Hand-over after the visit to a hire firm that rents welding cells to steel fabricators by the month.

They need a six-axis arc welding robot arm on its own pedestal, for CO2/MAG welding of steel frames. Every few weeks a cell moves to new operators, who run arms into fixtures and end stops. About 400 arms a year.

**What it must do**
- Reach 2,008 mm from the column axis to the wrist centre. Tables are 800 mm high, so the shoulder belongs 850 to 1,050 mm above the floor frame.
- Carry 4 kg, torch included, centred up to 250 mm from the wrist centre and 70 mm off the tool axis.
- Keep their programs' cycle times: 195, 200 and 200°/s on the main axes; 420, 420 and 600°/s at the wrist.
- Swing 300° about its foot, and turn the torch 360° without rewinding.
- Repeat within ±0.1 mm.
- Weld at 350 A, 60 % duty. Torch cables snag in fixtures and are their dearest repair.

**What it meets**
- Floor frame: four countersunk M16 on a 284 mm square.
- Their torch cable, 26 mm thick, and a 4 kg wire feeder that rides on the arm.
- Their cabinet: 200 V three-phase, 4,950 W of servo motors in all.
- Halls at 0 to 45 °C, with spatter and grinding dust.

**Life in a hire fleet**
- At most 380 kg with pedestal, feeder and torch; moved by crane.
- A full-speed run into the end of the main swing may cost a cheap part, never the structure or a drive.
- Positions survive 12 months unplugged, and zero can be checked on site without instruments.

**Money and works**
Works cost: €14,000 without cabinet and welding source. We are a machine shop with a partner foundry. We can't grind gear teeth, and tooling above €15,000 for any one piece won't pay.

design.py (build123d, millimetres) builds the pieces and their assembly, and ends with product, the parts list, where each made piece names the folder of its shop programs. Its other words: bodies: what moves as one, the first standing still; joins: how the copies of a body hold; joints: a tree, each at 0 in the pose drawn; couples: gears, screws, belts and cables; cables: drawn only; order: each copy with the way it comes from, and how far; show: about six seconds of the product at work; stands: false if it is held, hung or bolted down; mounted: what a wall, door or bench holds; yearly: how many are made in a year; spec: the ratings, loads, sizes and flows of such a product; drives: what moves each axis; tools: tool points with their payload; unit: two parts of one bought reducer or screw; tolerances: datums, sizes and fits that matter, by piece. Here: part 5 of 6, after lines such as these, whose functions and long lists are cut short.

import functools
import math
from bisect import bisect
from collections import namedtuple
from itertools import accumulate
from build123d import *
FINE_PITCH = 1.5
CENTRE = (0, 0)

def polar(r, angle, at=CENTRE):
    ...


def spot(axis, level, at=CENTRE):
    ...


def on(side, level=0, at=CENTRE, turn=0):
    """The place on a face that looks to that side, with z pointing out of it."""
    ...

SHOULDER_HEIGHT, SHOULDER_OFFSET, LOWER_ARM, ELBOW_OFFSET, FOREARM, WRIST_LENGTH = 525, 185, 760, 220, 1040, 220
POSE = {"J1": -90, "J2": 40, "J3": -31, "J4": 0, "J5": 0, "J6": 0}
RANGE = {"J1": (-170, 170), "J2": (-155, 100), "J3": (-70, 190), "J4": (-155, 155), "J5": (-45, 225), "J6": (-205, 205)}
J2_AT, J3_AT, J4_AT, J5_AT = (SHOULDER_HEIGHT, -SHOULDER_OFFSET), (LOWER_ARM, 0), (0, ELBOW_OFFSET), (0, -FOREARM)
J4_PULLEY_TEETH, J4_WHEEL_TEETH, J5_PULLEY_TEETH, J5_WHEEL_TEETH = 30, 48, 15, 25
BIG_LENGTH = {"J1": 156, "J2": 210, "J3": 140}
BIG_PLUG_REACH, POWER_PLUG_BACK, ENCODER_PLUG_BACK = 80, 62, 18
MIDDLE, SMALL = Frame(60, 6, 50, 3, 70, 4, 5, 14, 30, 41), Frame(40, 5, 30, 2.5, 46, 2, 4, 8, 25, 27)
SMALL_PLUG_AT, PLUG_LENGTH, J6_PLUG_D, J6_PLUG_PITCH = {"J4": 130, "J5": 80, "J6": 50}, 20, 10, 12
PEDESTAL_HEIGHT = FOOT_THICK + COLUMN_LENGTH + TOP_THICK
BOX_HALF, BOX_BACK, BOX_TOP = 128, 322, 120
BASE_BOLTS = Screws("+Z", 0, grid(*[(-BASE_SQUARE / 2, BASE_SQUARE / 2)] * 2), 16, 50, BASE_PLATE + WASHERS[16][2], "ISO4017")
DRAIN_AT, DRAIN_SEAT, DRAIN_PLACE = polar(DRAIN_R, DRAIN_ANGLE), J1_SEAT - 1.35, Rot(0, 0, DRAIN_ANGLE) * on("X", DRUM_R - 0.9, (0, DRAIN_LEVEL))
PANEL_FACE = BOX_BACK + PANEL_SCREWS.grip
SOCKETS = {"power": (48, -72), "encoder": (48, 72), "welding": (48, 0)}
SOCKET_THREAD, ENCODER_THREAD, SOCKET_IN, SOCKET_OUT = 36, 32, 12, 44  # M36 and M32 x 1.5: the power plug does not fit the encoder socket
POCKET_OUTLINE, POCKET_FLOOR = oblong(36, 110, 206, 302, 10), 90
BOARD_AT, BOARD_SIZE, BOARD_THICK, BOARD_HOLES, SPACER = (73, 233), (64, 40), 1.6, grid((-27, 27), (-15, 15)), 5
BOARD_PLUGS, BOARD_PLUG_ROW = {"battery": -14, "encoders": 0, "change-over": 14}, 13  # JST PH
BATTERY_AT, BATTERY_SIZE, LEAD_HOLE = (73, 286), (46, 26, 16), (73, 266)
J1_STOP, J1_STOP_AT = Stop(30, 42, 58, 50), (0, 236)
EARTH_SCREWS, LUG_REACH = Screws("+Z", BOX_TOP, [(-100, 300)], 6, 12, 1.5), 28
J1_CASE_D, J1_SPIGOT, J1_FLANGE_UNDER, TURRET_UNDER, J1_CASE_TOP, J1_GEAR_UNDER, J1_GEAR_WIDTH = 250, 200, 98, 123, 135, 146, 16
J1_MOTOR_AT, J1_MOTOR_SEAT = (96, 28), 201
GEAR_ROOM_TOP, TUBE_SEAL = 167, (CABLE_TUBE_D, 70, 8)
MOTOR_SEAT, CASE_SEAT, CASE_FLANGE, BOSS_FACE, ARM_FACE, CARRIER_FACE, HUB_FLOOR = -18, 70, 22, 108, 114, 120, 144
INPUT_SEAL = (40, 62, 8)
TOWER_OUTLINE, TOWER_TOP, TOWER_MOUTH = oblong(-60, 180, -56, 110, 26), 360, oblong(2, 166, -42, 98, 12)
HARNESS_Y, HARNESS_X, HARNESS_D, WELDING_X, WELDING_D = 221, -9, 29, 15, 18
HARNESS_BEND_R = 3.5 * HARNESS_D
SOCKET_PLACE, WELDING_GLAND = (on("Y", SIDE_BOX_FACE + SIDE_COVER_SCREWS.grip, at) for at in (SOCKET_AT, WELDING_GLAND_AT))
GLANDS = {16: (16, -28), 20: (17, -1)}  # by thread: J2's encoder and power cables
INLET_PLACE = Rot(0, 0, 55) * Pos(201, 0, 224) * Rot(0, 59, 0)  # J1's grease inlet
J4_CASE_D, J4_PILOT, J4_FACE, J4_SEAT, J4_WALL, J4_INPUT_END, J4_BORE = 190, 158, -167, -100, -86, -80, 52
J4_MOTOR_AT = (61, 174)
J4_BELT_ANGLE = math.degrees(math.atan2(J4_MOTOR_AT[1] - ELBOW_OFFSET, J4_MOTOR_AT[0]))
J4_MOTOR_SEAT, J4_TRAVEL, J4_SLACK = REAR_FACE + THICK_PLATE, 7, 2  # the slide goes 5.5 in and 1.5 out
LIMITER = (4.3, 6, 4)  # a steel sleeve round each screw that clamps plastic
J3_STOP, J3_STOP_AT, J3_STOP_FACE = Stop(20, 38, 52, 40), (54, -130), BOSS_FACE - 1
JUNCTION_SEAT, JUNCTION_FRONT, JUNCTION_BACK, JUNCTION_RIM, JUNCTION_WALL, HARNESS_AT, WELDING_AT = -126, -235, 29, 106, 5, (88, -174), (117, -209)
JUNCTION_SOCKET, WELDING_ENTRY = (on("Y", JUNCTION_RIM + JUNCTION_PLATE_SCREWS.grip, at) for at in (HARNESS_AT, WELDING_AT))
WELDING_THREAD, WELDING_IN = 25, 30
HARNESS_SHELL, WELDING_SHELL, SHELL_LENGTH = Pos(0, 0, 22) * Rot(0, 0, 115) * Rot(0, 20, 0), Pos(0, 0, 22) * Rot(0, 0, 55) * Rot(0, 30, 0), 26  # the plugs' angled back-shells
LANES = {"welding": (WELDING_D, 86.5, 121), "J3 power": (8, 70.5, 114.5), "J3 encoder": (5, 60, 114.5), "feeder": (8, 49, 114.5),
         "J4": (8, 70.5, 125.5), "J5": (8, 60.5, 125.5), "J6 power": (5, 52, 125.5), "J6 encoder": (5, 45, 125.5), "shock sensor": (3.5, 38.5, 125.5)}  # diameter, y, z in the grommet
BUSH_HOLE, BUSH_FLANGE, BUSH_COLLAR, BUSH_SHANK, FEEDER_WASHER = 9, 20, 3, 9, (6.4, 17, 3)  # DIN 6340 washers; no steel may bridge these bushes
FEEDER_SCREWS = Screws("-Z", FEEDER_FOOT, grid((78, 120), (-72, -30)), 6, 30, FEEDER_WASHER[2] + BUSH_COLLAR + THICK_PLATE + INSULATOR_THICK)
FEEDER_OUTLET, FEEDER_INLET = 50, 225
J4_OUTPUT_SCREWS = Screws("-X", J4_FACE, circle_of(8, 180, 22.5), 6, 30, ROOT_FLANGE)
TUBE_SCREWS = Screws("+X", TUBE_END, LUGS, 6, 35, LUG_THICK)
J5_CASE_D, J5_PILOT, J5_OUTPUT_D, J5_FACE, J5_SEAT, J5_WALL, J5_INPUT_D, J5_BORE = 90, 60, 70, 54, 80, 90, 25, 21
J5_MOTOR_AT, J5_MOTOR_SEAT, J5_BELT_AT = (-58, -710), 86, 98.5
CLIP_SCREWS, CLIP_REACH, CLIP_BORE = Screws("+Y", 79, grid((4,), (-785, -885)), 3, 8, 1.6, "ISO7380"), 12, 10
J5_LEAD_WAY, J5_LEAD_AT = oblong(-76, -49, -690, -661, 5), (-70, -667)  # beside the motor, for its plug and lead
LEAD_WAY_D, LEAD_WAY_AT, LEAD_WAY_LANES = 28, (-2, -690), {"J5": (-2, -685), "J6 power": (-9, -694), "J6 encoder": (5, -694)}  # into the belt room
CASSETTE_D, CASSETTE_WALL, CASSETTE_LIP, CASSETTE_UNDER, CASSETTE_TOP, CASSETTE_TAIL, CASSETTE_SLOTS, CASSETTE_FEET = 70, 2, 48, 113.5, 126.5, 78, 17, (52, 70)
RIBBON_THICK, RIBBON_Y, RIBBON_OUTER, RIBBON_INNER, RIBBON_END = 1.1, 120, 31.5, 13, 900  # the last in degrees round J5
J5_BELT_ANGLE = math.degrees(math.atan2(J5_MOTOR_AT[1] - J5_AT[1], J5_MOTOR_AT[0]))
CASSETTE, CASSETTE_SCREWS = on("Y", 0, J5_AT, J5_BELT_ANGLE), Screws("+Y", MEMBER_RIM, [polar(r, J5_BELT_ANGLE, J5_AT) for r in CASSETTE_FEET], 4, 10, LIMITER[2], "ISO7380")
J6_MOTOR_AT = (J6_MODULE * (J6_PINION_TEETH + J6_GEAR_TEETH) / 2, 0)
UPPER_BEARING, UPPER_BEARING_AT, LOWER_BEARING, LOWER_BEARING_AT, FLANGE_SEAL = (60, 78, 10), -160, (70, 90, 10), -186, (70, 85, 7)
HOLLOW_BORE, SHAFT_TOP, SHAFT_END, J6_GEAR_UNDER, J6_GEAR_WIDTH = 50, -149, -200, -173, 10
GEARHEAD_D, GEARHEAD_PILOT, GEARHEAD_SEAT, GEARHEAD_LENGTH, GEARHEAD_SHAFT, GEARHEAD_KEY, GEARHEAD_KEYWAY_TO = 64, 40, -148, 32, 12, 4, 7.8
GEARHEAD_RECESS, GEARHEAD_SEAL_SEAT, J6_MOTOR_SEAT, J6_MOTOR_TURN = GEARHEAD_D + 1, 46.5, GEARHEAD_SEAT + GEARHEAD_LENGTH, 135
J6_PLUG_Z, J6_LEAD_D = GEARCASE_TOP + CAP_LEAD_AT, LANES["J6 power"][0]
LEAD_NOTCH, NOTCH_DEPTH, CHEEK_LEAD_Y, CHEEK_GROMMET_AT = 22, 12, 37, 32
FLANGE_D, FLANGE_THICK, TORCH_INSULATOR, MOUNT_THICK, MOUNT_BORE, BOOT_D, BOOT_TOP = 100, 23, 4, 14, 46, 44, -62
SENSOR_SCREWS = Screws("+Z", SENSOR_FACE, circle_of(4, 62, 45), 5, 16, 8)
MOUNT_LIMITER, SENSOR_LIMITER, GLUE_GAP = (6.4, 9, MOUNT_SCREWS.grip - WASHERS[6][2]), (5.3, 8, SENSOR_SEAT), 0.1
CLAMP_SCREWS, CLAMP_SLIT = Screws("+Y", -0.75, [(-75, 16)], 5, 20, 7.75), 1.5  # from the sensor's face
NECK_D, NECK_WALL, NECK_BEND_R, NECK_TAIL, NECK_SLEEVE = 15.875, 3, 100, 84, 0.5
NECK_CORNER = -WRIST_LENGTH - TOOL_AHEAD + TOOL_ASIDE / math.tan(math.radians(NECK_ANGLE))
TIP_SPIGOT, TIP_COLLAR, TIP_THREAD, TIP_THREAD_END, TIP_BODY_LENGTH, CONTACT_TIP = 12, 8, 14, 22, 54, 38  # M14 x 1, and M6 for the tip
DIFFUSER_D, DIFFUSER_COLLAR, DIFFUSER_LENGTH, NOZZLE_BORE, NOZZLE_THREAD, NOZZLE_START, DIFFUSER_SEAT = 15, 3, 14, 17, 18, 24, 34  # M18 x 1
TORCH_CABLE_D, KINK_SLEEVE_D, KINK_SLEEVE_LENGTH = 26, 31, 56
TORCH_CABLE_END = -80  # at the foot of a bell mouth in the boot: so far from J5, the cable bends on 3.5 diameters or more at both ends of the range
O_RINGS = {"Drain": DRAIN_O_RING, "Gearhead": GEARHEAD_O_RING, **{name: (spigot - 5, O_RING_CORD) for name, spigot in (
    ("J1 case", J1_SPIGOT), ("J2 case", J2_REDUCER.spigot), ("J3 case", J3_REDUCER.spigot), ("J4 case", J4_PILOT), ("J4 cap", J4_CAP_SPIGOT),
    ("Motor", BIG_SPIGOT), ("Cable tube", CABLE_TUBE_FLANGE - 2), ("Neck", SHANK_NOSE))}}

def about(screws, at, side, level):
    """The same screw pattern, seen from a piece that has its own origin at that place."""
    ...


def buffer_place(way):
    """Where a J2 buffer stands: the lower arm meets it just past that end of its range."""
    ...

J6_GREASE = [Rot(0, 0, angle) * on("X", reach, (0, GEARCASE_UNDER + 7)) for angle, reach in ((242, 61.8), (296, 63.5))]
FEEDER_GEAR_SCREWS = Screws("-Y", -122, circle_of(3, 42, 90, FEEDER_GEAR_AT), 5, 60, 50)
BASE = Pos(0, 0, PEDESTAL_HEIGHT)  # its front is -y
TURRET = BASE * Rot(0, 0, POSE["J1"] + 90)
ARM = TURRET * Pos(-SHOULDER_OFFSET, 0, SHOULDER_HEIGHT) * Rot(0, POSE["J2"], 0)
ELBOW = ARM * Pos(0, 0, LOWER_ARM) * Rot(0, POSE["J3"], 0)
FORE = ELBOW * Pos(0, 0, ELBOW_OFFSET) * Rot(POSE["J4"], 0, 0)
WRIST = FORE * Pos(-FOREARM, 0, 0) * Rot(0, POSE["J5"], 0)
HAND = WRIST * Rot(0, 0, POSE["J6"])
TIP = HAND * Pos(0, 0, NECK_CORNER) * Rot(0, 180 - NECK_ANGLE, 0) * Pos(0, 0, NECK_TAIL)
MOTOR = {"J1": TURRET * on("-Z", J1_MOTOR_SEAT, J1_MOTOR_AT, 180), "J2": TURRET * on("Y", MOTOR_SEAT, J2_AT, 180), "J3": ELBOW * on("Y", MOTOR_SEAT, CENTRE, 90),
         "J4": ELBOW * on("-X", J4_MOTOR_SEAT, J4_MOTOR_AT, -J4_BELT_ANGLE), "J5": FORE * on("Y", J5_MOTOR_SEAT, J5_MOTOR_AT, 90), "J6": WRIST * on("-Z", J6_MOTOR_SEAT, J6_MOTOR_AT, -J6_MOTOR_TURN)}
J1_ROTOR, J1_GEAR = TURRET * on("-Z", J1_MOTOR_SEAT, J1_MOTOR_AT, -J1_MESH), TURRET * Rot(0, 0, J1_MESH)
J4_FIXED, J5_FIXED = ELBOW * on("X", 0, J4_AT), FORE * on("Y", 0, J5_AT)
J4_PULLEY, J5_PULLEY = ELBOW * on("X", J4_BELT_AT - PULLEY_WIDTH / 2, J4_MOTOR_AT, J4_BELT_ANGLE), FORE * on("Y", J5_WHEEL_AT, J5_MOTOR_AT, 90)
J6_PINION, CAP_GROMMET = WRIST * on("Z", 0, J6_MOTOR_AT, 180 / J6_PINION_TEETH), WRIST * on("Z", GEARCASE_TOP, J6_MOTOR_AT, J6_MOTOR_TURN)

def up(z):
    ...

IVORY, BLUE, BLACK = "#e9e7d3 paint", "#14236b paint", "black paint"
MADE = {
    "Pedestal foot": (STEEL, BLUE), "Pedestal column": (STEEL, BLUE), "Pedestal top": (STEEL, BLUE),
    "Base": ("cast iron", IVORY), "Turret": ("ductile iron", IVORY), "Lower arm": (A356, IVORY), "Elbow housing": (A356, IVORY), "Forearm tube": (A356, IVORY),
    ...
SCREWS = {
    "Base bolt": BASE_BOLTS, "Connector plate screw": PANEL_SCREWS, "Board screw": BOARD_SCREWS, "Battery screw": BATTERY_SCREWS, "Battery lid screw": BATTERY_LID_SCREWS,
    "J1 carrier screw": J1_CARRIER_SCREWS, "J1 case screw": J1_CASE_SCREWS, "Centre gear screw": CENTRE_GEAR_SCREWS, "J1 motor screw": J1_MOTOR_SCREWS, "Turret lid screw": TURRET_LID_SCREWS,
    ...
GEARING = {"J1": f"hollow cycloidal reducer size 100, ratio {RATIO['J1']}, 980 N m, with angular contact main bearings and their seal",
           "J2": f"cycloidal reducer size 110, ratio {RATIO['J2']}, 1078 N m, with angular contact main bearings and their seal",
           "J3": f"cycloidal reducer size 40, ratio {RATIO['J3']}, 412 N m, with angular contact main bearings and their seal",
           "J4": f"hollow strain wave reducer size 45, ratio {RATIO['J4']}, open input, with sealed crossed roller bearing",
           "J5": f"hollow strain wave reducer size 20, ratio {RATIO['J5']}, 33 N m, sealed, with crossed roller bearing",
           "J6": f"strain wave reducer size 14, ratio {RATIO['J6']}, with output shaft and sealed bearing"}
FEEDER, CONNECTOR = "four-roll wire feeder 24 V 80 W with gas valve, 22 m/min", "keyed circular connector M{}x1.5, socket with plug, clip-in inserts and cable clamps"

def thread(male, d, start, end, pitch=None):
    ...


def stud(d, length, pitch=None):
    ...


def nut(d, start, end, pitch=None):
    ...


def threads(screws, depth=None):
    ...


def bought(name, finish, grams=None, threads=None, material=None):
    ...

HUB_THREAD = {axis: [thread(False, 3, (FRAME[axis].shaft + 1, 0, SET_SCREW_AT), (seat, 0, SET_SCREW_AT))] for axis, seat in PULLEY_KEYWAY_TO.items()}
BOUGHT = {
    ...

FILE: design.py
    "J6 flexspline": bought(GEARING["J6"], "steel", 110, nut(4, J6_GEAR_UNDER + 0.5, J6_GEAR_UNDER + 12.5)),
    "J6 wave generator": bought(GEARING["J6"], "steel", 40),
    "J4 pulley": bought(f"timing pulley HTD 5M, {J4_PULLEY_TEETH} teeth, flanged, with keyway", "aluminium", 55, HUB_THREAD["J4"]),
    "J5 pulley": bought(f"timing pulley HTD 5M, {J5_PULLEY_TEETH} teeth, flanged, with keyway", "steel", 46, HUB_THREAD["J5"]),
    "J4 belt": bought("toothed belt HTD 350-5M-9", "black rubber", 12, material="rubber CR"),
    "J5 belt": bought("toothed belt HTD 770-5M-9", "black rubber", 26, material="rubber CR"),
    **{f"{place} bearing {part} ring": bought(f"thin-section ball bearing {number}", "steel", grams)
       for place, number, grams in (("Upper", "6812-2RS", 53), ("Lower", "6814-2RS", 68), ("J4", "6814-2RZ", 68)) for part in ("inner", "outer")},
    **{name: bought("shaft lip seal {} x {} x {} NBR".format(*size), "black rubber", material="rubber NBR") for name, size in (("Cable tube seal", TUBE_SEAL), ("Input seal", INPUT_SEAL), ("Flange seal", FLANGE_SEAL))},
    **{f"{name} O-ring": {"bought": f"ORING {bore}x{cord}", "material": "rubber NBR"} for name, (bore, cord) in O_RINGS.items()},
    **{name: {"bought": f"{s.head} M{s.size}x{s.length}"} for name, s in SCREWS.items()},
    **{name: {"bought": standard} for name, standard in {
        "Base washer": "ISO7089 M16", "J2 carrier washer": "ISO7089 M12", "J3 carrier washer": "ISO7089 M10", "Torch mount washer": "ISO7089 M6", "Sensor washer": "ISO7089 M5", "Pedestal dowel": "ISO2338 12x24",
        "Base dowel": "ISO2338 8x30", "Arm dowel": "ISO2338 8x30", "Flange pin": "ISO2338 6x20", "Neck key pin": "ISO2338 4x8",
        **dict.fromkeys(("Gear cover dowel", "Forearm dowel", "Wrist dowel", "Shaft dowel"), "ISO2338 4x12"),
        "J1 pinion screw, thread lock": "ISO4762 M6x20", "Input screw, thread lock": "ISO4762 M6x30", "J6 pinion screw, thread lock": "ISO4762 M4x12",
        "Pulley set screw, thread lock": "ISO4026 M3x5", "Wheel set screw, thread lock": "ISO4026 M3x4", "Mesh screw, thread lock": "ISO4026 M4x8",
        "J1 grease plug": "ISO4026 M12x12", "J2 grease plug": "ISO4026 M6x8", "J3 grease plug": "ISO4026 M6x8", "J6 grease plug": "ISO4026 M6x8", "Belt port plug": "ISO4026 M6x6"}.items()},
    "J1 pinion washer": bought("shaft end washer 6.6 x 32 x 3", "blackened steel", 18), "J6 pinion washer": bought("shaft end washer 4.3 x 20 x 2", "blackened steel", 5),
    "Input sealing washer": bought("sealing ring DIN 7603 A 6 x 10 x 1", "copper", material="copper"),
    "Bearing shim": bought("shim ring 72 x 78, from a set of 0.3 to 0.7", "steel"),
    "J4 bearing shim": bought("shim ring 84 x 90, from a set of 0.3 to 0.7", "steel"),
    "Gear cover O-ring": bought("O-ring 140 x 1.8", "black rubber", material="rubber NBR"),
    "Feeder washer": bought("heavy washer DIN 6340, {} x {} x {}".format(*FEEDER_WASHER), "zinc steel"),
    "Rating plate": bought("self-adhesive aluminium rating plate 78 x 42", "aluminium", 4),
    "Insulating bush": bought("insulating shoulder bush M6", "#7a5a2a plastic", material="phenolic laminate"),
    "Earth lug": bought("earth ring terminal M6, 6 mm2", "zinc steel", material="copper"),
    "Lead clip": bought("nylon P-clip 10", "black plastic", material="PA6"),
    **{f"{axis} stop sleeve": bought(f"urethane spring bush {stop.d} x {stop.sleeve} x {stop.proud}, 90 Shore A", "#c9a83c plastic", material="TPU") for axis, stop in (("J1", J1_STOP), ("J3", J3_STOP))},
    **{f"{name} limiter": bought("steel spacer {:g} x {:g} x {:g}".format(*size), "zinc steel")
       for name, size in (("Sleeve", LIMITER), ("Cap", LIMITER), ("Guide", LIMITER), ("Cassette", LIMITER), ("Torch mount", MOUNT_LIMITER), ("Sensor", SENSOR_LIMITER))},
    "Screw cap": bought("silicone counterbore plug M6", "black rubber", material="silicone"),
    "Neck sleeve": {**bought("PTFE heat-shrink sleeve 19, wall 0.5", "clear", material="PTFE"), "flexible": True},
    "Welding connector": bought("insulated welding connector 400 A with gas passage, M36x1.5, socket with plug", "black plastic", 260, stud(SOCKET_THREAD, SOCKET_IN, FINE_PITCH)),
    "Welding gland": bought("cable gland M25x1.5", "black plastic", threads=stud(WELDING_THREAD, 8, FINE_PITCH)),
    "Welding terminal": bought("angled insulated welding connector 400 A with gas passage and booted side terminal, M25x1.5, socket with plug", "black plastic", 190, stud(WELDING_THREAD, SOCKET_IN, FINE_PITCH)),
    "Welding terminal nut": bought("locknut M25x1.5", "black plastic", threads=nut(WELDING_THREAD, 0, 5, FINE_PITCH)),
    "Lifting eye": bought("eye bolt DIN 580 M10", "zinc steel", threads=stud(10, 17)),
    "J2 buffer": bought("urethane buffer 40 x 22 with M8 stud", "#c9a83c plastic", 55, stud(8, 13)),
    "Base connector": bought(CONNECTOR.format(SOCKET_THREAD), "aluminium", 180, stud(SOCKET_THREAD, SOCKET_IN, FINE_PITCH)),
    "Encoder connector": bought(CONNECTOR.format(ENCODER_THREAD), "aluminium", 150, stud(ENCODER_THREAD, SOCKET_IN, FINE_PITCH)),
    "Encoder connector nut": bought("locknut M32x1.5", "brass", 14, nut(ENCODER_THREAD, 0, 5, FINE_PITCH)),
    "Harness connector": bought("keyed circular connector size 36 with square flange, socket with plug, clip-in inserts and cable clamps", "black plastic", 190),
    "Angled connector": bought("angled " + CONNECTOR.format(SOCKET_THREAD), "black plastic", 220, stud(SOCKET_THREAD, SOCKET_IN, FINE_PITCH)),
    **{name: bought("locknut M36x1.5", "brass", 18, nut(SOCKET_THREAD, 0, 5, FINE_PITCH)) for name in ("Base connector nut", "Harness connector nut")},
    "Turret gland": bought("GLAND M16", "black plastic"),
    "Power gland": bought("cable gland M20x1.5", "black plastic", threads=stud(20, 8, FINE_PITCH)),
    **{name: bought(f"locknut M{size}x1.5", "black plastic", threads=nut(size, 0, 4, FINE_PITCH)) for name, size in (("Gland nut", 16), ("Power gland nut", 20), ("Welding gland nut", WELDING_THREAD))},
    "Harness saddle": bought(f"rubber-lined twin saddle clip {HARNESS_D} and {WELDING_D}", "zinc steel", 18),
    "Board spacer": bought("nylon spacer 3.2 x 6 x 5", "white plastic", material="PA6"),
    "Encoder battery": bought("primary lithium battery pack 3.6 V 4 Ah with fuse, lead and plug", "#1e8f8a plastic", 42),
    "Wire feeder": bought(FEEDER, BLACK, 2300, threads(FEEDER_SCREWS) + threads(FEEDER_GEAR_SCREWS)), "Wire feeder gearcase": bought(FEEDER, "aluminium", 700), "Wire feeder can": bought(FEEDER, BLACK, 1000),
    "Shock sensor": bought("torch shock sensor 350 A with cable boot and keyed neck clamp, trips at 3 kgf, two 24 V contacts", BLACK, 950,
                           threads(about(SENSOR_SCREWS, CENTRE, "+Z", 0), 10) + threads(CLAMP_SCREWS)),
    "Contact tip": bought("contact tip M6 for 1.2 wire", "copper", 17, stud(6, 8)),
    "Nozzle insulator": bought("nozzle insulator 350 A, M14x1 to M18x1", "brass", 30,
                               nut(TIP_THREAD, TIP_COLLAR + 4, TIP_THREAD_END + 1, 1) + [thread(True, NOZZLE_THREAD, (0, 0, NOZZLE_START), (0, 0, DIFFUSER_SEAT), 1)]),
    "Gas diffuser": bought("ceramic gas diffuser 350 A", "white ceramic", 3),
    "Gas nozzle": bought("gas nozzle 350 A, M18x1", "copper", 62, nut(NOZZLE_THREAD, NOZZLE_START, DIFFUSER_SEAT + 1.5, 1))}
COUNTS = {**{name: len(s.points) for name, s in SCREWS.items()}, "Base washer": 4, "Board spacer": 4, "Insulating bush": 4, "Sleeve limiter": 3, "Lifting eye": 3, "Screw cap": 6,
          **{f"{name} washer": len(SCREWS[f"{name} screw"].points) for name in ("J2 carrier", "J3 carrier", "Torch mount", "Sensor", "Feeder")},
          **{f"{name} limiter": len(SCREWS[f"{name} screw"].points) for name in ("Torch mount", "Sensor", "Cassette")},
          **dict.fromkeys(("Pedestal dowel", "Forearm dowel", "Cap limiter", "J2 buffer", "J2 grease plug", "Arm dowel", "Harness saddle", "Gear cover dowel", "Wheel set screw, thread lock",
                           "Base connector nut", "J1 grease plug", "J3 grease plug", "J6 grease plug", "Lead clip", "Guide limiter", "J4 bearing inner ring", "J4 bearing outer ring"), 2)}


def copies(*names):
    """Every copy of each piece; a name with its number stands for itself."""
    return [copy for name in names for copy in ([name] if name[-2] == "-" else [f"{name}-{k + 1}" for k in range(COUNTS.get(name, 1))])]


def point(link, *at):
    return [round(v, 3) for v in (link * Pos(*at)).position]


def way(link, side):
    return [round(v, 6) for v in (link * on(side)).z_axis.direction]


def put(link, side, travel, *names):
    """One step for each name: its copies come from that side of the link."""
    return [{"put": [name] if name[0] == "@" else copies(*name.split(" + ")), "from": way(link, side), "travel": travel} for name in names]


def tucked(link, screws, lift, name):
    """Each copy comes in from the side, under what overhangs it, and then along its axis."""
    out = [(link * Pos(spot(screws.side, 0, at))).position - link.position for at in screws.points]
    return [{"put": [copy], "path": [[lift * v for v in way(link, screws.side)], [round(v, 3) for v in aside]]} for copy, aside in zip(copies(name), out)]


def round_corner(link, moves, name):
    """A copy that comes in by several straight moves, given from its place outward."""
    return {"put": copies(name), "path": [[length * v for v in way(link, side)] for side, length in moves]}


def bench(name, first, *steps):
    return {"group": name, "steps": [{"put": copies(*first.split(" + "))}, *steps]}

POSITIONS = {"J1 motor spigot": {"position": 0.04}}  # to the reducer's spigot: it sets the centres of the J1 pair


def seats(cuts):
    """Each bore with a lead-in takes a spigot, bearing or seal, and is held to H7."""
    return {"general": "ISO 2768-mK", "features": [{"at": list(spot(cut.side, (cut.top + cut.floor) / 2, polar(cut.outline[0][2], 90, cut.outline[0]))), "size": "H7", "ra": 1.6, **POSITIONS.get(cut.name, {})}
                                                   for cut in cuts if cut.lead]}


def hinge(name, parent, child, link, side):
    limits = {"range": [end - POSE[name] for end in RANGE[name]]} if name in RANGE else {}
    return {"name": name, "type": "hinge", "on": parent, "moves": child, "at": point(link, 0, 0, 0), "axis": way(link, side), **limits}


LINKS = {"base": BASE, "turret": TURRET, "lower arm": ARM, "elbow": ELBOW, "forearm": FORE, "wrist": WRIST, "hand": HAND}


def via(body, *corners, radius=0):
    return [(body, Vector(point(LINKS[body], *corner)), radius) for corner in corners]


def cable(d, corners, finish="black rubber"):
    """A cable along straights, with a bend of 3.2 diameters at each corner that has no radius of its own."""
    ways = [(b[1] - a[1]).normalized() for a, b in zip(corners, corners[1:])]
    through = [(*corners[0][:2], ways[0])]
    for (body, corner, radius), before, after in zip(corners[1:], ways, ways[1:]):
        setback = (radius or 3.2 * d) * math.tan(math.radians(before.get_angle(after)) / 2)
        through += [(body, corner - before * setback, before), (body, corner + after * setback, after)] if setback > 1 else [(body, corner, after)]
    through.append((*corners[-1][:2], ways[-1]))
    return {"d": d, "finish": finish, "through": [[body, [round(v, 2) for v in at], [round(v, 4) for v in heading]] for body, at, heading in through]}


def riser(name):
    """From a socket of the base, in a slack loop under its floor, and up the liner in J1."""
    d, socket, (aside, above), lane, loop, low, at = LOOM[name]
    (z, x), front = SOCKETS[socket], 14 - abs(loop)
    return via("base", (x + aside, PANEL_FACE - SOCKET_IN, z + above), (x + aside, 285, z + above), (lane, 190, 26 + low / 2), (loop, 40, low), (loop, front, low),
               (1.4 * at[0], front, low), radius=max(3.05 * d, 42)) + via("base", (*at, low), (*at, 90), radius=max(3.05 * d, 32)) + via("turret", (*at, 180))


def trunk(name, level, pin):
    inner = [tuple((SOCKET_PLACE * Pos(0, pin, -depth)).position) for depth in (84 + pin, SOCKET_IN)]
    return cable(LOOM[name][0], riser(name) + via("turret", (*LOOM[name][-1], level), *inner))


def outlet(lane, corners, finish="black rubber"):
    """From the harness connector in the junction box, under the J4 belt room and out through the grommet behind the elbow."""
    d, y, z = LANES[lane]
    pin = (JUNCTION_SOCKET * Pos(0.85 * (z - 119), 0.85 * (y - 57), -SOCKET_IN)).position
    return cable(d, via("elbow", tuple(pin), (pin.X, y, pin.Z), (-112, y, pin.Z + 8 + y / 20), (-56, y, z), radius=2.95 * d + 0.2) + corners, finish)


def torch_way(y, *ends):
    """Through J4 and the forearm, and in an arch over the wrist to the torch."""
    return via("elbow", (-184, y, ELBOW_OFFSET)) + via("forearm", (-620, y, 0), (-820, y, 86), radius=120) + via("hand", ends[0], radius=120) + via("hand", *ends[1:])


def wrist_feed(lane, x, y, z):
    """From the grommet up into the guide sleeve in J4."""
    return via("elbow", (x, *LANES[lane][1:]), (x, y, 150), (x, y, z), (-180, y, z))


def in_cassette(reach, k, y=RIBBON_Y):
    """A place in line with one of the cassette's slots; k is the side on which the lead lies."""
    return tuple((CASSETTE * Pos(reach, -k * CASSETTE_SLOTS / 2, y)).position)


def j6_lead(name, k, feed):
    """Three stretches of one lead: under the J5 belt and up inside its loop; flat in the spiral; and through the lead guard to the plug."""
    (high, x), z, plug, jacket = LEAD_WAY_LANES[name], CLIP_Z + 2.5 * k, J6_PLUG_Z + k * J6_PLUG_PITCH / 2, in_cassette(CASSETTE_FEET[0] - 8, k)
    rise, bore, start = CASSETTE_TAIL + 18, (3.6 * k, CASSETTE_UNDER - 2, 0), J5_BELT_ANGLE - 16 * k
    angles = [start + (RIBBON_END - 4 * k - start) * i / 24 for i in range(25)]
    radii = [RIBBON_OUTER + (RIBBON_INNER - RIBBON_OUTER) * (angle - J5_BELT_ANGLE) / (RIBBON_END - J5_BELT_ANGLE) - 0.7 * k for angle in angles]
    spiral = [corner for r, angle in zip(radii, angles[:-1]) for corner in via("forearm", tuple(spot("Y", RIBBON_Y, polar(r, angle, J5_AT))), radius=0.65 * r * (angle > start))]
    return [outlet(name, feed + via("forearm", (-300, 25 + 2 * k, 2 * k - 10), (-560, 38, high), (x, 38, high), (x, CLIP_Y, high)) + via("forearm", (-745, CLIP_Y, z), (-900, CLIP_Y, z), radius=100)
                   + via("forearm", in_cassette(rise, k, CLIP_Y), in_cassette(rise, k), jacket)),
            cable(RIBBON_THICK, via("forearm", jacket) + spiral + via("wrist", tuple(spot("Y", RIBBON_Y, polar(radii[-1], angles[-1]))), (k, RIBBON_Y, 0), bore)),
            cable(J6_LEAD_D, via("wrist", bore, (bore[0], CHEEK_LEAD_Y, 0), (bore[0], CHEEK_LEAD_Y, plug), (J6_MOTOR_AT[0] - CHEEK_LEAD_Y, CHEEK_LEAD_Y, plug),
                                 (*polar(SMALL.plug_reach, J6_MOTOR_TURN, J6_MOTOR_AT), plug)))]


def j5_way():
    """Through the grommet into the belt room, over the motor plate, and back beside the motor to its plug."""
    (high, x), (low, beside) = LEAD_WAY_LANES["J5"], J5_LEAD_AT
    return via("forearm", (-300, 0, -22), (-440, 22, -18), (-600, 30, high), (x, 30, high), (x, 114, high), (beside, 114, low), (beside, 70, low),
               (J5_PLUG_X, J5_PLUG_Y + 10, J5_MOTOR_AT[0]), (J5_PLUG_X, J5_PLUG_Y, J5_MOTOR_AT[0]))


J1_PLUG_X, J1_END = J1_MOTOR_AT[0] - BIG_PLUG_REACH, J1_MOTOR_SEAT + BIG_LENGTH["J1"]
J2_PLUG_Z, J2_END, J3_END = SHOULDER_HEIGHT - BIG_PLUG_REACH, MOTOR_SEAT - BIG_LENGTH["J2"], MOTOR_SEAT - BIG_LENGTH["J3"]
J5_PLUG_Y = J5_MOTOR_SEAT - SMALL_PLUG_AT["J5"] + PLUG_LENGTH / 2
J4_PLUG, J5_PLUG_X = polar(MIDDLE.plug_reach - 5, J4_BELT_ANGLE, J4_MOTOR_AT), J5_MOTOR_AT[1] + MIDDLE.plug_reach - 5
CLIP_Y, CLIP_Z = CLIP_SCREWS.level + CLIP_BORE / 2 + 0.8, CLIP_SCREWS.points[0][0] - CLIP_REACH
# The loom through J1 is laid untwisted at J1's zero and held only at its ends, about a metre apart: under 200 degrees of twist a metre.
LOOM = {  # diameter, socket, place in it, x in the tunnel, x and z of the loop, place in the liner
    "welding": (WELDING_D, "welding", (0, 0), 26, 127, 10, (9, 5)), "power trunk": (15, "power", (0, -8), -46, -118, 9, (-10, 5)),
    "J1 power": (11, "power", (8, 7), -31, -112, 26, (-13.5, -8)), "J2 power": (11, "power", (-8, 7), -61, -124, 25, (-3.5, -13.5)),
    "encoder trunk": (9, "encoder", (7, 0), 62, 126, 28, (7, -11.5)), "J1 encoder": (5, "encoder", (-10, 0), 42, 110, 27, (18, -7)), "J2 encoder": (5, "encoder", (-3, 0), 51, 117, 27, (14, -12.5))}
CABLES = [
    # J1 and J2 motors, the trunks to the harness, and the battery
    *[cable(LOOM[name][0], riser(name) + via("turret", (*LOOM[name][-1], 212), *corners, (x, J1_MOTOR_AT[1], J1_END - back), (J1_PLUG_X, J1_MOTOR_AT[1], J1_END - back)))
      for name, corners, x, back in (("J1 power", [], -28, POWER_PLUG_BACK), ("J1 encoder", [(26, 20, 252), (22, 60, 272), (-6, 60, 310)], -6, ENCODER_PLUG_BACK))],
    *[cable(LOOM[name][0], riser(name) + via("turret", (*LOOM[name][-1], 268), (*gland, 318), (*gland, TOWER_TOP + rise), (-SHOULDER_OFFSET, J2_END + back, J2_PLUG_Z + 4 - rise), (-SHOULDER_OFFSET, J2_END + back, J2_PLUG_Z)))
      for name, gland, rise, back in (("J2 power", GLANDS[20], 41, POWER_PLUG_BACK), ("J2 encoder", GLANDS[16], 20, ENCODER_PLUG_BACK))],
    trunk("power trunk", 240, -7), trunk("encoder trunk", 270, 9),
    cable(4, via("base", (BOARD_AT[0], BOARD_AT[1] + BOARD_PLUG_ROW + 6, POCKET_FLOOR + SPACER + BOARD_THICK + 4), (*LEAD_HOLE, POCKET_FLOOR + SPACER + BOARD_THICK + 4), (*LEAD_HOLE, 59), (LEAD_HOLE[0], PANEL_FACE - SOCKET_IN, 59))),
    *[cable(1.4, via("base", *[(BOARD_AT[0] + BOARD_PLUGS["battery"] + pin, y, 99) for y in (BATTERY_AT[1] - BATTERY_SIZE[1] / 2, BOARD_AT[1] + BOARD_PLUG_ROW + 6)]), finish)
      for pin, finish in ((1, "red rubber"), (-1, "black rubber"))],
    # Harness and welding cable, side by side up the lower arm, and in a loop behind J3 for its travel; they cross the lower arm's plane beyond the J3 stop, where the arm never comes
    # Both are laid untwisted with J2 at 0 and J3 at 90. Between their ends and the saddles lie 710 of harness and 730 of welding cable at J2, and 880 and 930 at J3
    cable(HARNESS_D, via("turret", *[tuple((SOCKET_PLACE * Pos(0, 0, out)).position) for out in (SOCKET_OUT, 130)], radius=HARNESS_BEND_R)
          + via("lower arm", (120, 484, -66), (4, 346, 40), (HARNESS_X, HARNESS_Y, 194), (HARNESS_X, HARNESS_Y, 562), (142, 352, 800), (-50, 472, 906), radius=HARNESS_BEND_R)
          + via("elbow", *[tuple((JUNCTION_SOCKET * HARNESS_SHELL * Pos(0, 0, out)).position) for out in (76, SHELL_LENGTH)], radius=HARNESS_BEND_R)),
    cable(WELDING_D, riser("welding") + via("turret", (*LOOM["welding"][-1], 250), (16, 130, 250))
          + via("turret", *[tuple((WELDING_GLAND * Pos(0, 0, out)).position) for out in (-60, 30, 122)], radius=HARNESS_BEND_R)
          + via("lower arm", (160, 488, -56), (32, 338, 34), (WELDING_X, HARNESS_Y, 176), (WELDING_X, HARNESS_Y, 550), (134, 290, 788), (-22, 422, 992), radius=HARNESS_BEND_R)
          + via("elbow", *[tuple((WELDING_ENTRY * WELDING_SHELL * Pos(0, 0, out)).position) for out in (146, SHELL_LENGTH)], radius=HARNESS_BEND_R)),
    # From the junction box
    cable(WELDING_D, via("elbow", (WELDING_AT[1] + 12, 89.5, WELDING_AT[0]), (-112, 85, 119), (-56, *LANES["welding"][1:]), (186, *LANES["welding"][1:]), (164, -38, 121), (164, -38, 188), radius=3.05 * WELDING_D)),
    outlet("feeder", via("elbow", (155, *LANES["feeder"][1:]), (155, 52, 205), (155, 18, 205))),
    *[outlet(name, via("elbow", (x, *LANES[name][1:]), (x + 80, LANES[name][1] - 20, 60), (reach, J3_END + back, 0), (BIG_PLUG_REACH, J3_END + back, 0)))
      for name, x, reach, back in (("J3 power", 56, 116, POWER_PLUG_BACK), ("J3 encoder", 70, 118, ENCODER_PLUG_BACK))],
    outlet("shock sensor", wrist_feed("shock sensor", -4, -15, ELBOW_OFFSET) + torch_way(-15, (0, -15, 160), (-21, -9, -36), (-18, -8, BOOT_TOP - 4)), "#8a2c2c rubber"),
    outlet("J4", via("elbow", (40, *LANES["J4"][1:]), (84, *J4_PLUG), (J4_MOTOR_SEAT + SMALL_PLUG_AT["J4"] - PLUG_LENGTH / 2, *J4_PLUG))),
    outlet("J5", wrist_feed("J5", 24, -5, 203) + j5_way()),
    *j6_lead("J6 power", -1, wrist_feed("J6 power", 12, 3, 203)), *j6_lead("J6 encoder", 1, wrist_feed("J6 encoder", 4, 9, 205.5)),
    cable(4, via("hand", (0, 0, TORCH_CABLE_END), (0, 0, NECK_CORNER), radius=NECK_BEND_R) + [("hand", Vector(point(TIP, 0, 0, TIP_BODY_LENGTH - 8)), 0)], "steel"),  # the wire's liner
    # Torch cable; the welding wire in it is left off
    cable(TORCH_CABLE_D, via("elbow", (FEEDER_OUTLET, *J4_AT)) + torch_way(0, (0, 0, 160), (0, 0, TORCH_CABLE_END)), "#2b1a1e rubber"),
    cable(KINK_SLEEVE_D, via("hand", (0, 0, BOOT_TOP), (0, 0, BOOT_TOP + KINK_SLEEVE_LENGTH))),  # its rubber sleeve, which bends with it
    cable(22, via("elbow", (FEEDER_INLET, *J4_AT), (262, *J4_AT), (375, 10, 150), (435, 30, 97)), "#2b1a1e rubber"),
    cable(11, via("elbow", (435, 30, 97), (480, 45, 57), radius=90)
          + via("base", (715, 200, 970), (410, 380, 820), (-130, 590, 730), (-500, 720, 70), (-500, 740, 6 - PEDESTAL_HEIGHT), (-100, 800, 6 - PEDESTAL_HEIGHT), radius=300), "#2350b4 plastic"),
    # To the cabinet, the welding source and the earth bar
    *[cable(18, via("base", (x, PANEL_FACE + SOCKET_OUT, z), (x, 418, z), (x / 2 - 50, 620, 9 - PEDESTAL_HEIGHT), (x / 2 - 70, 780, 9 - PEDESTAL_HEIGHT))) for z, x in SOCKETS.values()],
    *[cable(6, via("base", (x, y + LUG_REACH, BOX_TOP + 4.5), (x, 400, BOX_TOP + 4.5), (x, 410, -20), (x - 10, 630, 3 - PEDESTAL_HEIGHT), (x - 30, 780, 3 - PEDESTAL_HEIGHT), radius=40))
      for x, y in EARTH_SCREWS.points]]

ORDER = [
    # Screws are grade 12.9 (button heads and base bolts 10.9) and go in with thread lock, but for the motor cap's; grease plugs, the junction box's foot and the motor cap's rim take sealant.
    # Screws in steel limiters get 1.5 (M4), 3 (M5) and 5 N m (M6). The feeder's get 3 N m, which is 13 MPa on its bushes. Those of a cover are run down until its gasket is 1 thick.
    # Cables are drawn in, and gear rooms greased, before their covers, clips and plugs go on; these are no steps here
    {"put": ["Pedestal foot-1"]}, *put(BASE, "+Z", 80, "Pedestal column", "Pedestal top", "Pedestal dowel"),
    bench("J1 drive", "J1 reducer case + J1 reducer carrier + J1 reducer input", *put(BASE, "+Z", 40, "J1 case O-ring", "Centre gear", "Centre gear screw")),
    bench("lined tube", "Cable tube", *put(BASE, "-Z", 140, "Tube liner")),
    bench("fitted base", "Base", *put(BASE, "+Z", 140, "@lined tube", "Cable tube O-ring", "Drain O-ring", "Board spacer", "Battery board", "Board screw", "Encoder battery", "Battery screw", "Battery gasket", "Battery lid", "Battery lid screw",
                                      "Earth lug", "Earth screw", "J1 stop pin", "J1 stop sleeve"), *put(BASE * DRAIN_PLACE, "+Z", 20, "J1 grease plug-2"), *put(BASE, "-X", 80, "Rating plate")),
    bench("foot", "Turret", *put(BASE, "-Z", 200, "Cable tube seal", "@J1 drive", "J1 case screw", "@fitted base", "Base dowel", "J1 carrier screw")),
    *put(BASE, "+Z", 60, "@foot"), *tucked(BASE, BASE_BOLTS, 10, "Base washer"), *tucked(BASE, BASE_BOLTS, 60, "Base bolt"),
    bench("panel", "Connector plate", *put(BASE, "+Y", 30, "Base connector", "Encoder connector", "Welding connector"), *put(BASE, "-Y", 30, "Base connector nut", "Encoder connector nut")), *put(BASE, "+Y", 40, "Connector gasket", "@panel", "Connector plate screw"),
    bench("J1 servo", "J1 motor + J1 rotor", *put(MOTOR["J1"], "+Z", 70, "Motor O-ring-1", "J1 pinion", "J1 pinion washer", "J1 pinion screw, thread lock")),
    bench("lid", "Turret lid", *put(TURRET, "-Z", 20, "Turret gland", "Power gland"), *put(TURRET, "+Z", 20, "Gland nut", "Power gland nut")),
    *put(TURRET, "+Z", 240, "@J1 servo", "J1 motor screw"), *put(TURRET * INLET_PLACE, "+Z", 20, "J1 grease plug-1"), *put(TURRET, "+Z", 40, "Turret gasket", "@lid", "Turret lid screw", "Lifting eye"),
    bench("fitted cover", "Side cover", *put(TURRET, "+Y", 30, "Harness connector", "Harness connector screw", "Welding gland"), *put(TURRET, "-Y", 20, "Welding gland nut")),
    *put(TURRET, "-Y", 30, "J2 grease plug", "Input seal-1"), *put(TURRET, "+Y", 30, "Side gasket", "@fitted cover", "Side cover screw"),
    *put(TURRET * buffer_place(-1), "+Z", 30, "J2 buffer-1"), *put(TURRET * buffer_place(1), "+Z", 30, "J2 buffer-2"),
    bench("J2 gearing", "J2 reducer case + J2 reducer carrier", *put(TURRET, "-Y", 40, "J2 case O-ring")),
    *put(TURRET, "+Y", 100, "@J2 gearing", "J2 case screw", "Lower arm", "Arm dowel-1", "J2 carrier washer", "J2 carrier screw"),
    bench("J2 servo", "J2 motor + J2 rotor", *put(TURRET, "+Y", 70, "Motor O-ring-2", "J2 reducer input", "Input sealing washer-1", "Input screw, thread lock-1")), *put(TURRET, "-Y", 240, "@J2 servo", "J2 motor screw"),
    bench("J3 gearing", "J3 reducer case + J3 reducer carrier", *put(ELBOW, "-Y", 40, "J3 case O-ring")),
    bench("J4 cap", "J4 bearing cap", *put(FORE, "+X", 20, "J4 cap O-ring", "J4 bearing shim")),
    bench("J4 gearing", "J4 circular spline + J4 flexspline + J4 wave generator", *put(ELBOW, "+X", 60, "J4 case O-ring", "J4 bearing inner ring-1 + J4 bearing outer ring-1"),
          *put(ELBOW, "-X", 30, "J4 bearing inner ring-2 + J4 bearing outer ring-2", "@J4 cap", "J4 cap screw")),
    bench("elbow unit", "Elbow housing", *put(ELBOW, "+Y", 100, "@J3 gearing", "J3 case screw", "J3 stop pin", "J3 stop sleeve"), *put(ELBOW, "-Y", 30, "Input seal-2"), *put(ELBOW, "-Z", 20, "J3 grease plug-1"), *put(ELBOW, "+X", 170, "J3 grease plug-2", "Cable grommet"),
          *put(ELBOW, "-X", 120, "@J4 gearing"), *put(ELBOW, "+X", 100, "J4 case screw", "J4 wheel", "J4 wheel screw")),
    *put(ELBOW, "-Y", 40, "@elbow unit"), *put(ELBOW, "+Y", 80, "Arm dowel-2", "J3 carrier washer", "J3 carrier screw"),
    bench("J3 servo", "J3 motor + J3 rotor", *put(ELBOW, "+Y", 70, "Motor O-ring-3", "J3 reducer input", "Input sealing washer-2", "Input screw, thread lock-2")), *put(ELBOW, "-Y", 180, "@J3 servo", "J3 motor screw"),
    bench("J4 servo", "Motor slide", *put(ELBOW, "+X", 150, "J4 motor + J4 rotor", "J4 motor screw"), *put(ELBOW, "-X", 40, "J4 pulley"), *put(J4_PULLEY, "+X", 20, "Pulley set screw, thread lock-1")),
    *put(ELBOW, "+X", 60, "Rear plate", "Rear plate screw", "@J4 servo"),
    {"put": ["J4 belt-1"], "in_place": "wound"},  # looped over pulley and wheel through the hatch, and tightened by the slide
    *put(ELBOW, "+X", 20, "Motor slide screw"), *put(ELBOW, "+X", 180, "Belt hatch", "Belt hatch screw", "Guide sleeve", "Sleeve limiter", "Sleeve screw, thread lock"),
    bench("tube", "Forearm tube", *put(FORE, "+X", 20, "Forearm dowel-1"), *put(FORE, "-X", 20, "Forearm dowel-2")),
    *put(FORE, "-X", 40, "@tube", "Centring ring"), *tucked(FORE, J4_OUTPUT_SCREWS, 60, "J4 output screw"),
    bench("junction", "Junction plate", *put(ELBOW, "+Y", 50, "Welding terminal"), *put(ELBOW, "-Y", 40, "Welding terminal nut"), *put(ELBOW, "+Y", 70, "Angled connector"), *put(ELBOW, "-Y", 40, "Harness connector nut")),
    *put(ELBOW, "-X", 120, "Junction box", "Junction box screw"), *put(ELBOW, "+Y", 110, "Junction gasket", "@junction", "Junction plate screw"),
    *put(FORE, "-X", 30, "Wrist carrier"), *tucked(FORE, TUBE_SCREWS, 50, "Forearm screw"),
    *put(FORE, "-Y", 80, "J5 circular spline + J5 flexspline + J5 wave generator", "J5 case screw", "Belt port plug"), *put(FORE, "+Y", 50, "Carrier grommet", "J5 wheel"),
    *put(J5_FIXED, "+X", 15, "Wheel set screw, thread lock-1"), *put(J5_FIXED, "+Y", 15, "Wheel set screw, thread lock-2"),
    bench("J5 servo", "Motor plate", *put(FORE, "-Y", 110, "J5 motor + J5 rotor", "J5 motor screw"), *put(FORE, "+Y", 40, "J5 pulley"), *put(J5_PULLEY, "+X", 20, "Pulley set screw, thread lock-2")),
    *put(FORE, "+Y", 130, "Lead clip", "Lead clip screw", "@J5 servo", "Motor plate screw"),
    {"put": ["J5 belt-1"], "in_place": "wound"},  # an endless belt, looped over the pulley and slid onto the wheel
    bench("J6 shaft", "Hollow shaft", *put(WRIST, "+Z", 30, "Upper bearing inner ring + Upper bearing outer ring"), *put(WRIST, "-Z", 40, "Lower bearing inner ring + Lower bearing outer ring", "Shaft dowel")),
    bench("sealed cover", "Gear cover", *put(WRIST, "+Z", 10, "Gear cover O-ring")),
    bench("wrist unit", "Wrist body", *put(WRIST, "+Z", 120, "Gearhead O-ring", "J6 gearhead + J6 flexspline + J6 wave generator", "Gearhead screw", "J6 motor + J6 rotor", "J6 motor screw"),
          *put(WRIST, "-Z", 60, "J6 pinion", "J6 pinion washer", "J6 pinion screw, thread lock", "Bearing shim", "@J6 shaft", "Gear cover dowel", "@sealed cover", "Gear cover screw", "Flange seal",
               "Tool flange", "Tool flange screw", "Flange pin"), *put(WRIST, "+X", 20, "Mesh screw, thread lock"), *put(WRIST, "+Y", 20, "Wrist dowel", "Lead guard"),
          *[step for place, plug in zip(J6_GREASE, copies("J6 grease plug")) for step in put(WRIST * place, "+Z", 20, plug)]),
    *put(WRIST, "-Y", 80, "@wrist unit", "J5 output screw", "Cheek grommet"), *put(CAP_GROMMET, "+Y", 90, "Cap grommet"), *put(WRIST, "-Y", 80, "Wrist gasket", "Wrist cover", "Wrist cover screw"),
    *put(FORE, "+Y", 40, "Lead cassette", "Cassette limiter", "Cassette screw", "Belt gasket", "Belt cover", "Belt cover screw"),
    round_corner(WRIST, (("+Z", 128), ("-Y", 120)), "Motor cap"),
    *put(WRIST, "+Z", 130, "Cap limiter", "J6 cap screw", "Cable guide", "Guide limiter", "Cable guide screw"),
    *put(ARM, "+Y", 60, "Harness saddle", "Saddle screw", "Harness cover", "Harness cover screw"),
    bench("feeder", "Wire feeder + Wire feeder gearcase + Wire feeder can", *put(ELBOW, "-Y", 70, "Gearcase screw"),  # these three screws come fitted
          *put(ELBOW, "-Z", 70, "Feeder insulator", "Feeder bracket", "Insulating bush", "Feeder washer", "Feeder screw"), *put(ELBOW, "-Y", 20, "Bracket lip screw")),
    *put(ELBOW, "+X", 250, "@feeder"), *put(ELBOW, "+Z", 25, "Bracket screw, thread lock"),
    bench("sleeved mount", "Torch mount", *put(HAND, "+Z", 30, "Torch mount limiter", "Sensor limiter")),
    bench("sensor", "Shock sensor", *put(HAND, "+Z", 200, "@sleeved mount", "Sensor washer", "Sensor screw", "Torch insulator")),
    *put(HAND, "-Z", 200, "@sensor", "Torch mount washer", "Torch mount screw", "Screw cap", "Torch hood"),
    bench("torch", "Torch neck", *put(TIP, "+Z", 100, "Tip body"), *put(HAND, "+Z", 30, "Neck shank", "Neck O-ring"), *put(HAND, "-X", 20, "Neck key pin"),
          {"put": ["Neck sleeve-1"], "in_place": "threaded"},  # slid on after brazing, and shrunk tight with hot air
          *put(TIP, "+Z", 100, "Contact tip", "Nozzle insulator", "Gas diffuser", "Gas nozzle")),
    *put(HAND, "-Z", 60, "@torch"), *put(HAND, "+Y", 50, "Neck clamp screw")]

product = {
    "name": "Six-axis arc welding robot arm with hollow wrist",
    "yearly": 400,
    "pieces": {**{name: {"folder": name.lower().replace(" ", "_"), "material": material, "finish": finish} for name, (material, finish) in MADE.items()}, **BOUGHT},
    "bodies": {
        "base": ["Base-1"],
        "turret": copies("Turret", "J1 reducer case", "J1 case O-ring", "J1 case screw", "Cable tube seal", "J1 motor", "Motor O-ring-1", "Motor O-ring-2", "J1 motor screw", "Turret lid", "Turret lid screw",
                         "Side cover", "Side cover screw", "Harness connector", "Harness connector screw", "Turret gland", "Gland nut", "Lifting eye", "J2 buffer", "J2 reducer case", "J2 case O-ring", "J2 case screw", "Input seal-1",
                         "J2 motor", "J2 motor screw", "J1 grease plug-1", "J2 grease plug", "Welding gland", "Welding gland nut", "Power gland", "Power gland nut", "Turret gasket", "Side gasket"),
        "lower arm": copies("Lower arm", "J2 reducer carrier", "J3 reducer carrier", "Arm dowel", "J2 carrier washer", "J3 carrier washer", "J2 carrier screw", "J3 carrier screw",
                            "Harness saddle", "Saddle screw", "Harness cover", "Harness cover screw"),
        "elbow": copies("Elbow housing", "J3 reducer case", "J3 case O-ring", "J3 case screw", "Input seal-2", "J3 grease plug", "J3 motor", "Motor O-ring-3", "J3 motor screw", "Junction box", "J3 stop pin", "J3 stop sleeve",
                        "Harness connector nut", "Junction box screw", "Cable grommet", "J4 circular spline", "J4 case screw", "J4 belt", "Rear plate", "Rear plate screw", "Angled connector", "J4 motor", "J4 motor screw",
                        "Motor slide", "Motor slide screw", "Welding terminal", "Welding terminal nut", "Insulating bush", "Belt hatch", "Belt hatch screw", "Sleeve limiter", "Bracket lip screw",
                        "Guide sleeve", "Sleeve screw, thread lock", "Feeder bracket", "Bracket screw, thread lock", "Feeder insulator", "Wire feeder", "Wire feeder gearcase", "Wire feeder can", "Gearcase screw", "Feeder screw",
                        "Feeder washer", "Junction gasket", "Junction plate", "Junction plate screw", "J4 case O-ring", "J4 bearing outer ring-1"),
        "forearm": copies("Forearm tube", "J4 flexspline", "J4 output screw", "Centring ring", "Wrist carrier", "Forearm screw", "J5 circular spline", "J5 case screw", "Motor plate", "Motor plate screw",
                          "J5 motor", "J5 motor screw", "J5 belt", "Lead clip", "Lead clip screw", "Belt cover", "Belt cover screw", "Forearm dowel", "Belt gasket", "Belt port plug", "Carrier grommet",
                          "Lead cassette", "Cassette limiter", "Cassette screw", "J4 bearing cap", "J4 bearing outer ring-2", "J4 bearing shim", "J4 cap O-ring", "J4 cap screw"),
        "wrist": copies("Wrist body", "J5 flexspline", "J5 output screw", "Wrist cover", "Wrist cover screw", "J6 gearhead", "Gearhead screw", "J6 motor", "J6 motor screw", "Motor cap", "J6 cap screw", "Lead guard", "Bearing shim",
                        "Upper bearing outer ring", "Lower bearing outer ring", "Gear cover", "Flange seal", "Gear cover dowel", "Gear cover screw", "Cable guide", "Cable guide screw",
                        "Wrist dowel", "J6 grease plug", "Mesh screw, thread lock", "Cap limiter", "Guide limiter", "Wrist gasket", "Cheek grommet", "Cap grommet", "Gear cover O-ring", "Gearhead O-ring"),
        "hand": copies("Tool flange", "Hollow shaft", "Upper bearing inner ring", "Lower bearing inner ring", "Tool flange screw", "Flange pin", "Torch insulator", "Torch mount", "Torch mount screw",
                       "Torch mount washer", "Shock sensor", "Sensor washer", "Sensor screw", "Torch hood", "Torch neck", "Neck sleeve", "Tip body", "Contact tip", "Gas nozzle",
                       "Shaft dowel", "Screw cap", "Neck shank", "Neck key pin", "Neck O-ring", "Neck clamp screw", "Torch mount limiter", "Sensor limiter", "Nozzle insulator", "Gas diffuser"),
        "J1 input": copies("J1 reducer input", "Centre gear", "Centre gear screw"),
        "J1 rotor": copies("J1 rotor", "J1 pinion", "J1 pinion washer", "J1 pinion screw, thread lock"),
        "J2 rotor": copies("J2 rotor", "J2 reducer input", "Input sealing washer-1", "Input screw, thread lock-1"),
        "J3 rotor": copies("J3 rotor", "J3 reducer input", "Input sealing washer-2", "Input screw, thread lock-2"),
        "J4 input": copies("J4 wave generator", "J4 bearing inner ring", "J4 wheel", "J4 wheel screw"),
        "J4 rotor": copies("J4 rotor", "J4 pulley", "Pulley set screw, thread lock-1"),
        "J5 input": copies("J5 wave generator", "J5 wheel", "Wheel set screw, thread lock"),
        "J5 rotor": copies("J5 rotor", "J5 pulley", "Pulley set screw, thread lock-2"),
        "J6 pinion": copies("J6 flexspline", "J6 pinion", "J6 pinion washer", "J6 pinion screw, thread lock"),
        "J6 rotor": copies("J6 rotor", "J6 wave generator")},
    "joins": [
        ["Pedestal column-1", "Pedestal foot-1", "weld"], ["Pedestal top-1", "Pedestal column-1", "weld"],  # MAG fillets of 8 all round; the beads are not drawn
        ["Tip body-1", "Torch neck-1", "solder"], ["Neck shank-1", "Torch neck-1", "solder"],  # silver-brazed with a flame
        # The grommets are slit to each hole when the cables are laid in
        *[[copy, seat + "-1", "glue"] for name, seat in (("Cable grommet", "Elbow housing"), ("Carrier grommet", "Wrist carrier"), ("Cheek grommet", "Wrist body"), ("Rating plate", "Base"),
                                                         ("Torch mount limiter", "Torch mount"), ("Sensor limiter", "Torch mount")) for copy in copies(name)],
        ["Torch hood-1", "Shock sensor-1", "snap"], ["Neck shank-1", "Shock sensor-1", "clamp"],
        ["Wire feeder can-1", "Wire feeder gearcase-1", "crimp"],  # the feeder is bought whole, with its motor on
        *[[copy, seat + "-1", "press"] for name, seat in (("Base dowel", "Base"), ("Arm dowel", "Lower arm"), ("Gear cover dowel", "Wrist body"), ("Flange pin", "Tool flange"), ("Cable tube seal", "Turret"),
                                                          ("Input seal-1", "Turret"), ("Input seal-2", "Elbow housing"), ("Flange seal", "Gear cover"), ("Pedestal dowel", "Pedestal top"), ("Tube liner", "Cable tube"),
                                                          ("J1 stop pin", "Base"), ("J1 stop sleeve", "J1 stop pin"), ("J3 stop pin", "Elbow housing"), ("J3 stop sleeve", "J3 stop pin"),
                                                          ("Forearm dowel", "Forearm tube"), ("Wrist dowel", "Wrist body"), ("Shaft dowel", "Hollow shaft"), ("Neck key pin", "Neck shank"), ("Screw cap", "Torch mount"),
                                                          ("Upper bearing inner ring", "Hollow shaft"), ("Lower bearing inner ring", "Hollow shaft"), ("J4 bearing inner ring", "J4 wave generator")) for copy in copies(name)]],
    "joints": [
        hinge("J1", "base", "turret", TURRET * up(J1_FLANGE_UNDER), "+Z"), hinge("J2", "turret", "lower arm", ARM, "+Y"), hinge("J3", "lower arm", "elbow", ELBOW, "+Y"),
        hinge("J4", "elbow", "forearm", FORE * Pos(J4_FACE, 0, 0), "+X"), hinge("J5", "forearm", "wrist", WRIST, "+Y"), hinge("J6", "wrist", "hand", HAND * up(J6_GEAR_UNDER), "+Z"),
        hinge("J1 input", "turret", "J1 input", J1_GEAR * up(J1_GEAR_UNDER), "+Z"), hinge("J1 rotor", "turret", "J1 rotor", MOTOR["J1"], "-Z"),
        hinge("J2 rotor", "turret", "J2 rotor", MOTOR["J2"], "+Z"), hinge("J3 rotor", "elbow", "J3 rotor", MOTOR["J3"], "+Z"),
        hinge("J4 input", "elbow", "J4 input", J4_FIXED * up(J4_SEAT), "+Z"), hinge("J4 rotor", "elbow", "J4 rotor", MOTOR["J4"], "-Z"),
        hinge("J5 input", "forearm", "J5 input", J5_FIXED * up(J5_SEAT), "+Z"), hinge("J5 rotor", "forearm", "J5 rotor", MOTOR["J5"], "+Z"),
        hinge("J6 pinion", "wrist", "J6 pinion", J6_PINION * up(GEARHEAD_SEAT), "+Z"), hinge("J6 rotor", "wrist", "J6 rotor", MOTOR["J6"], "-Z")],
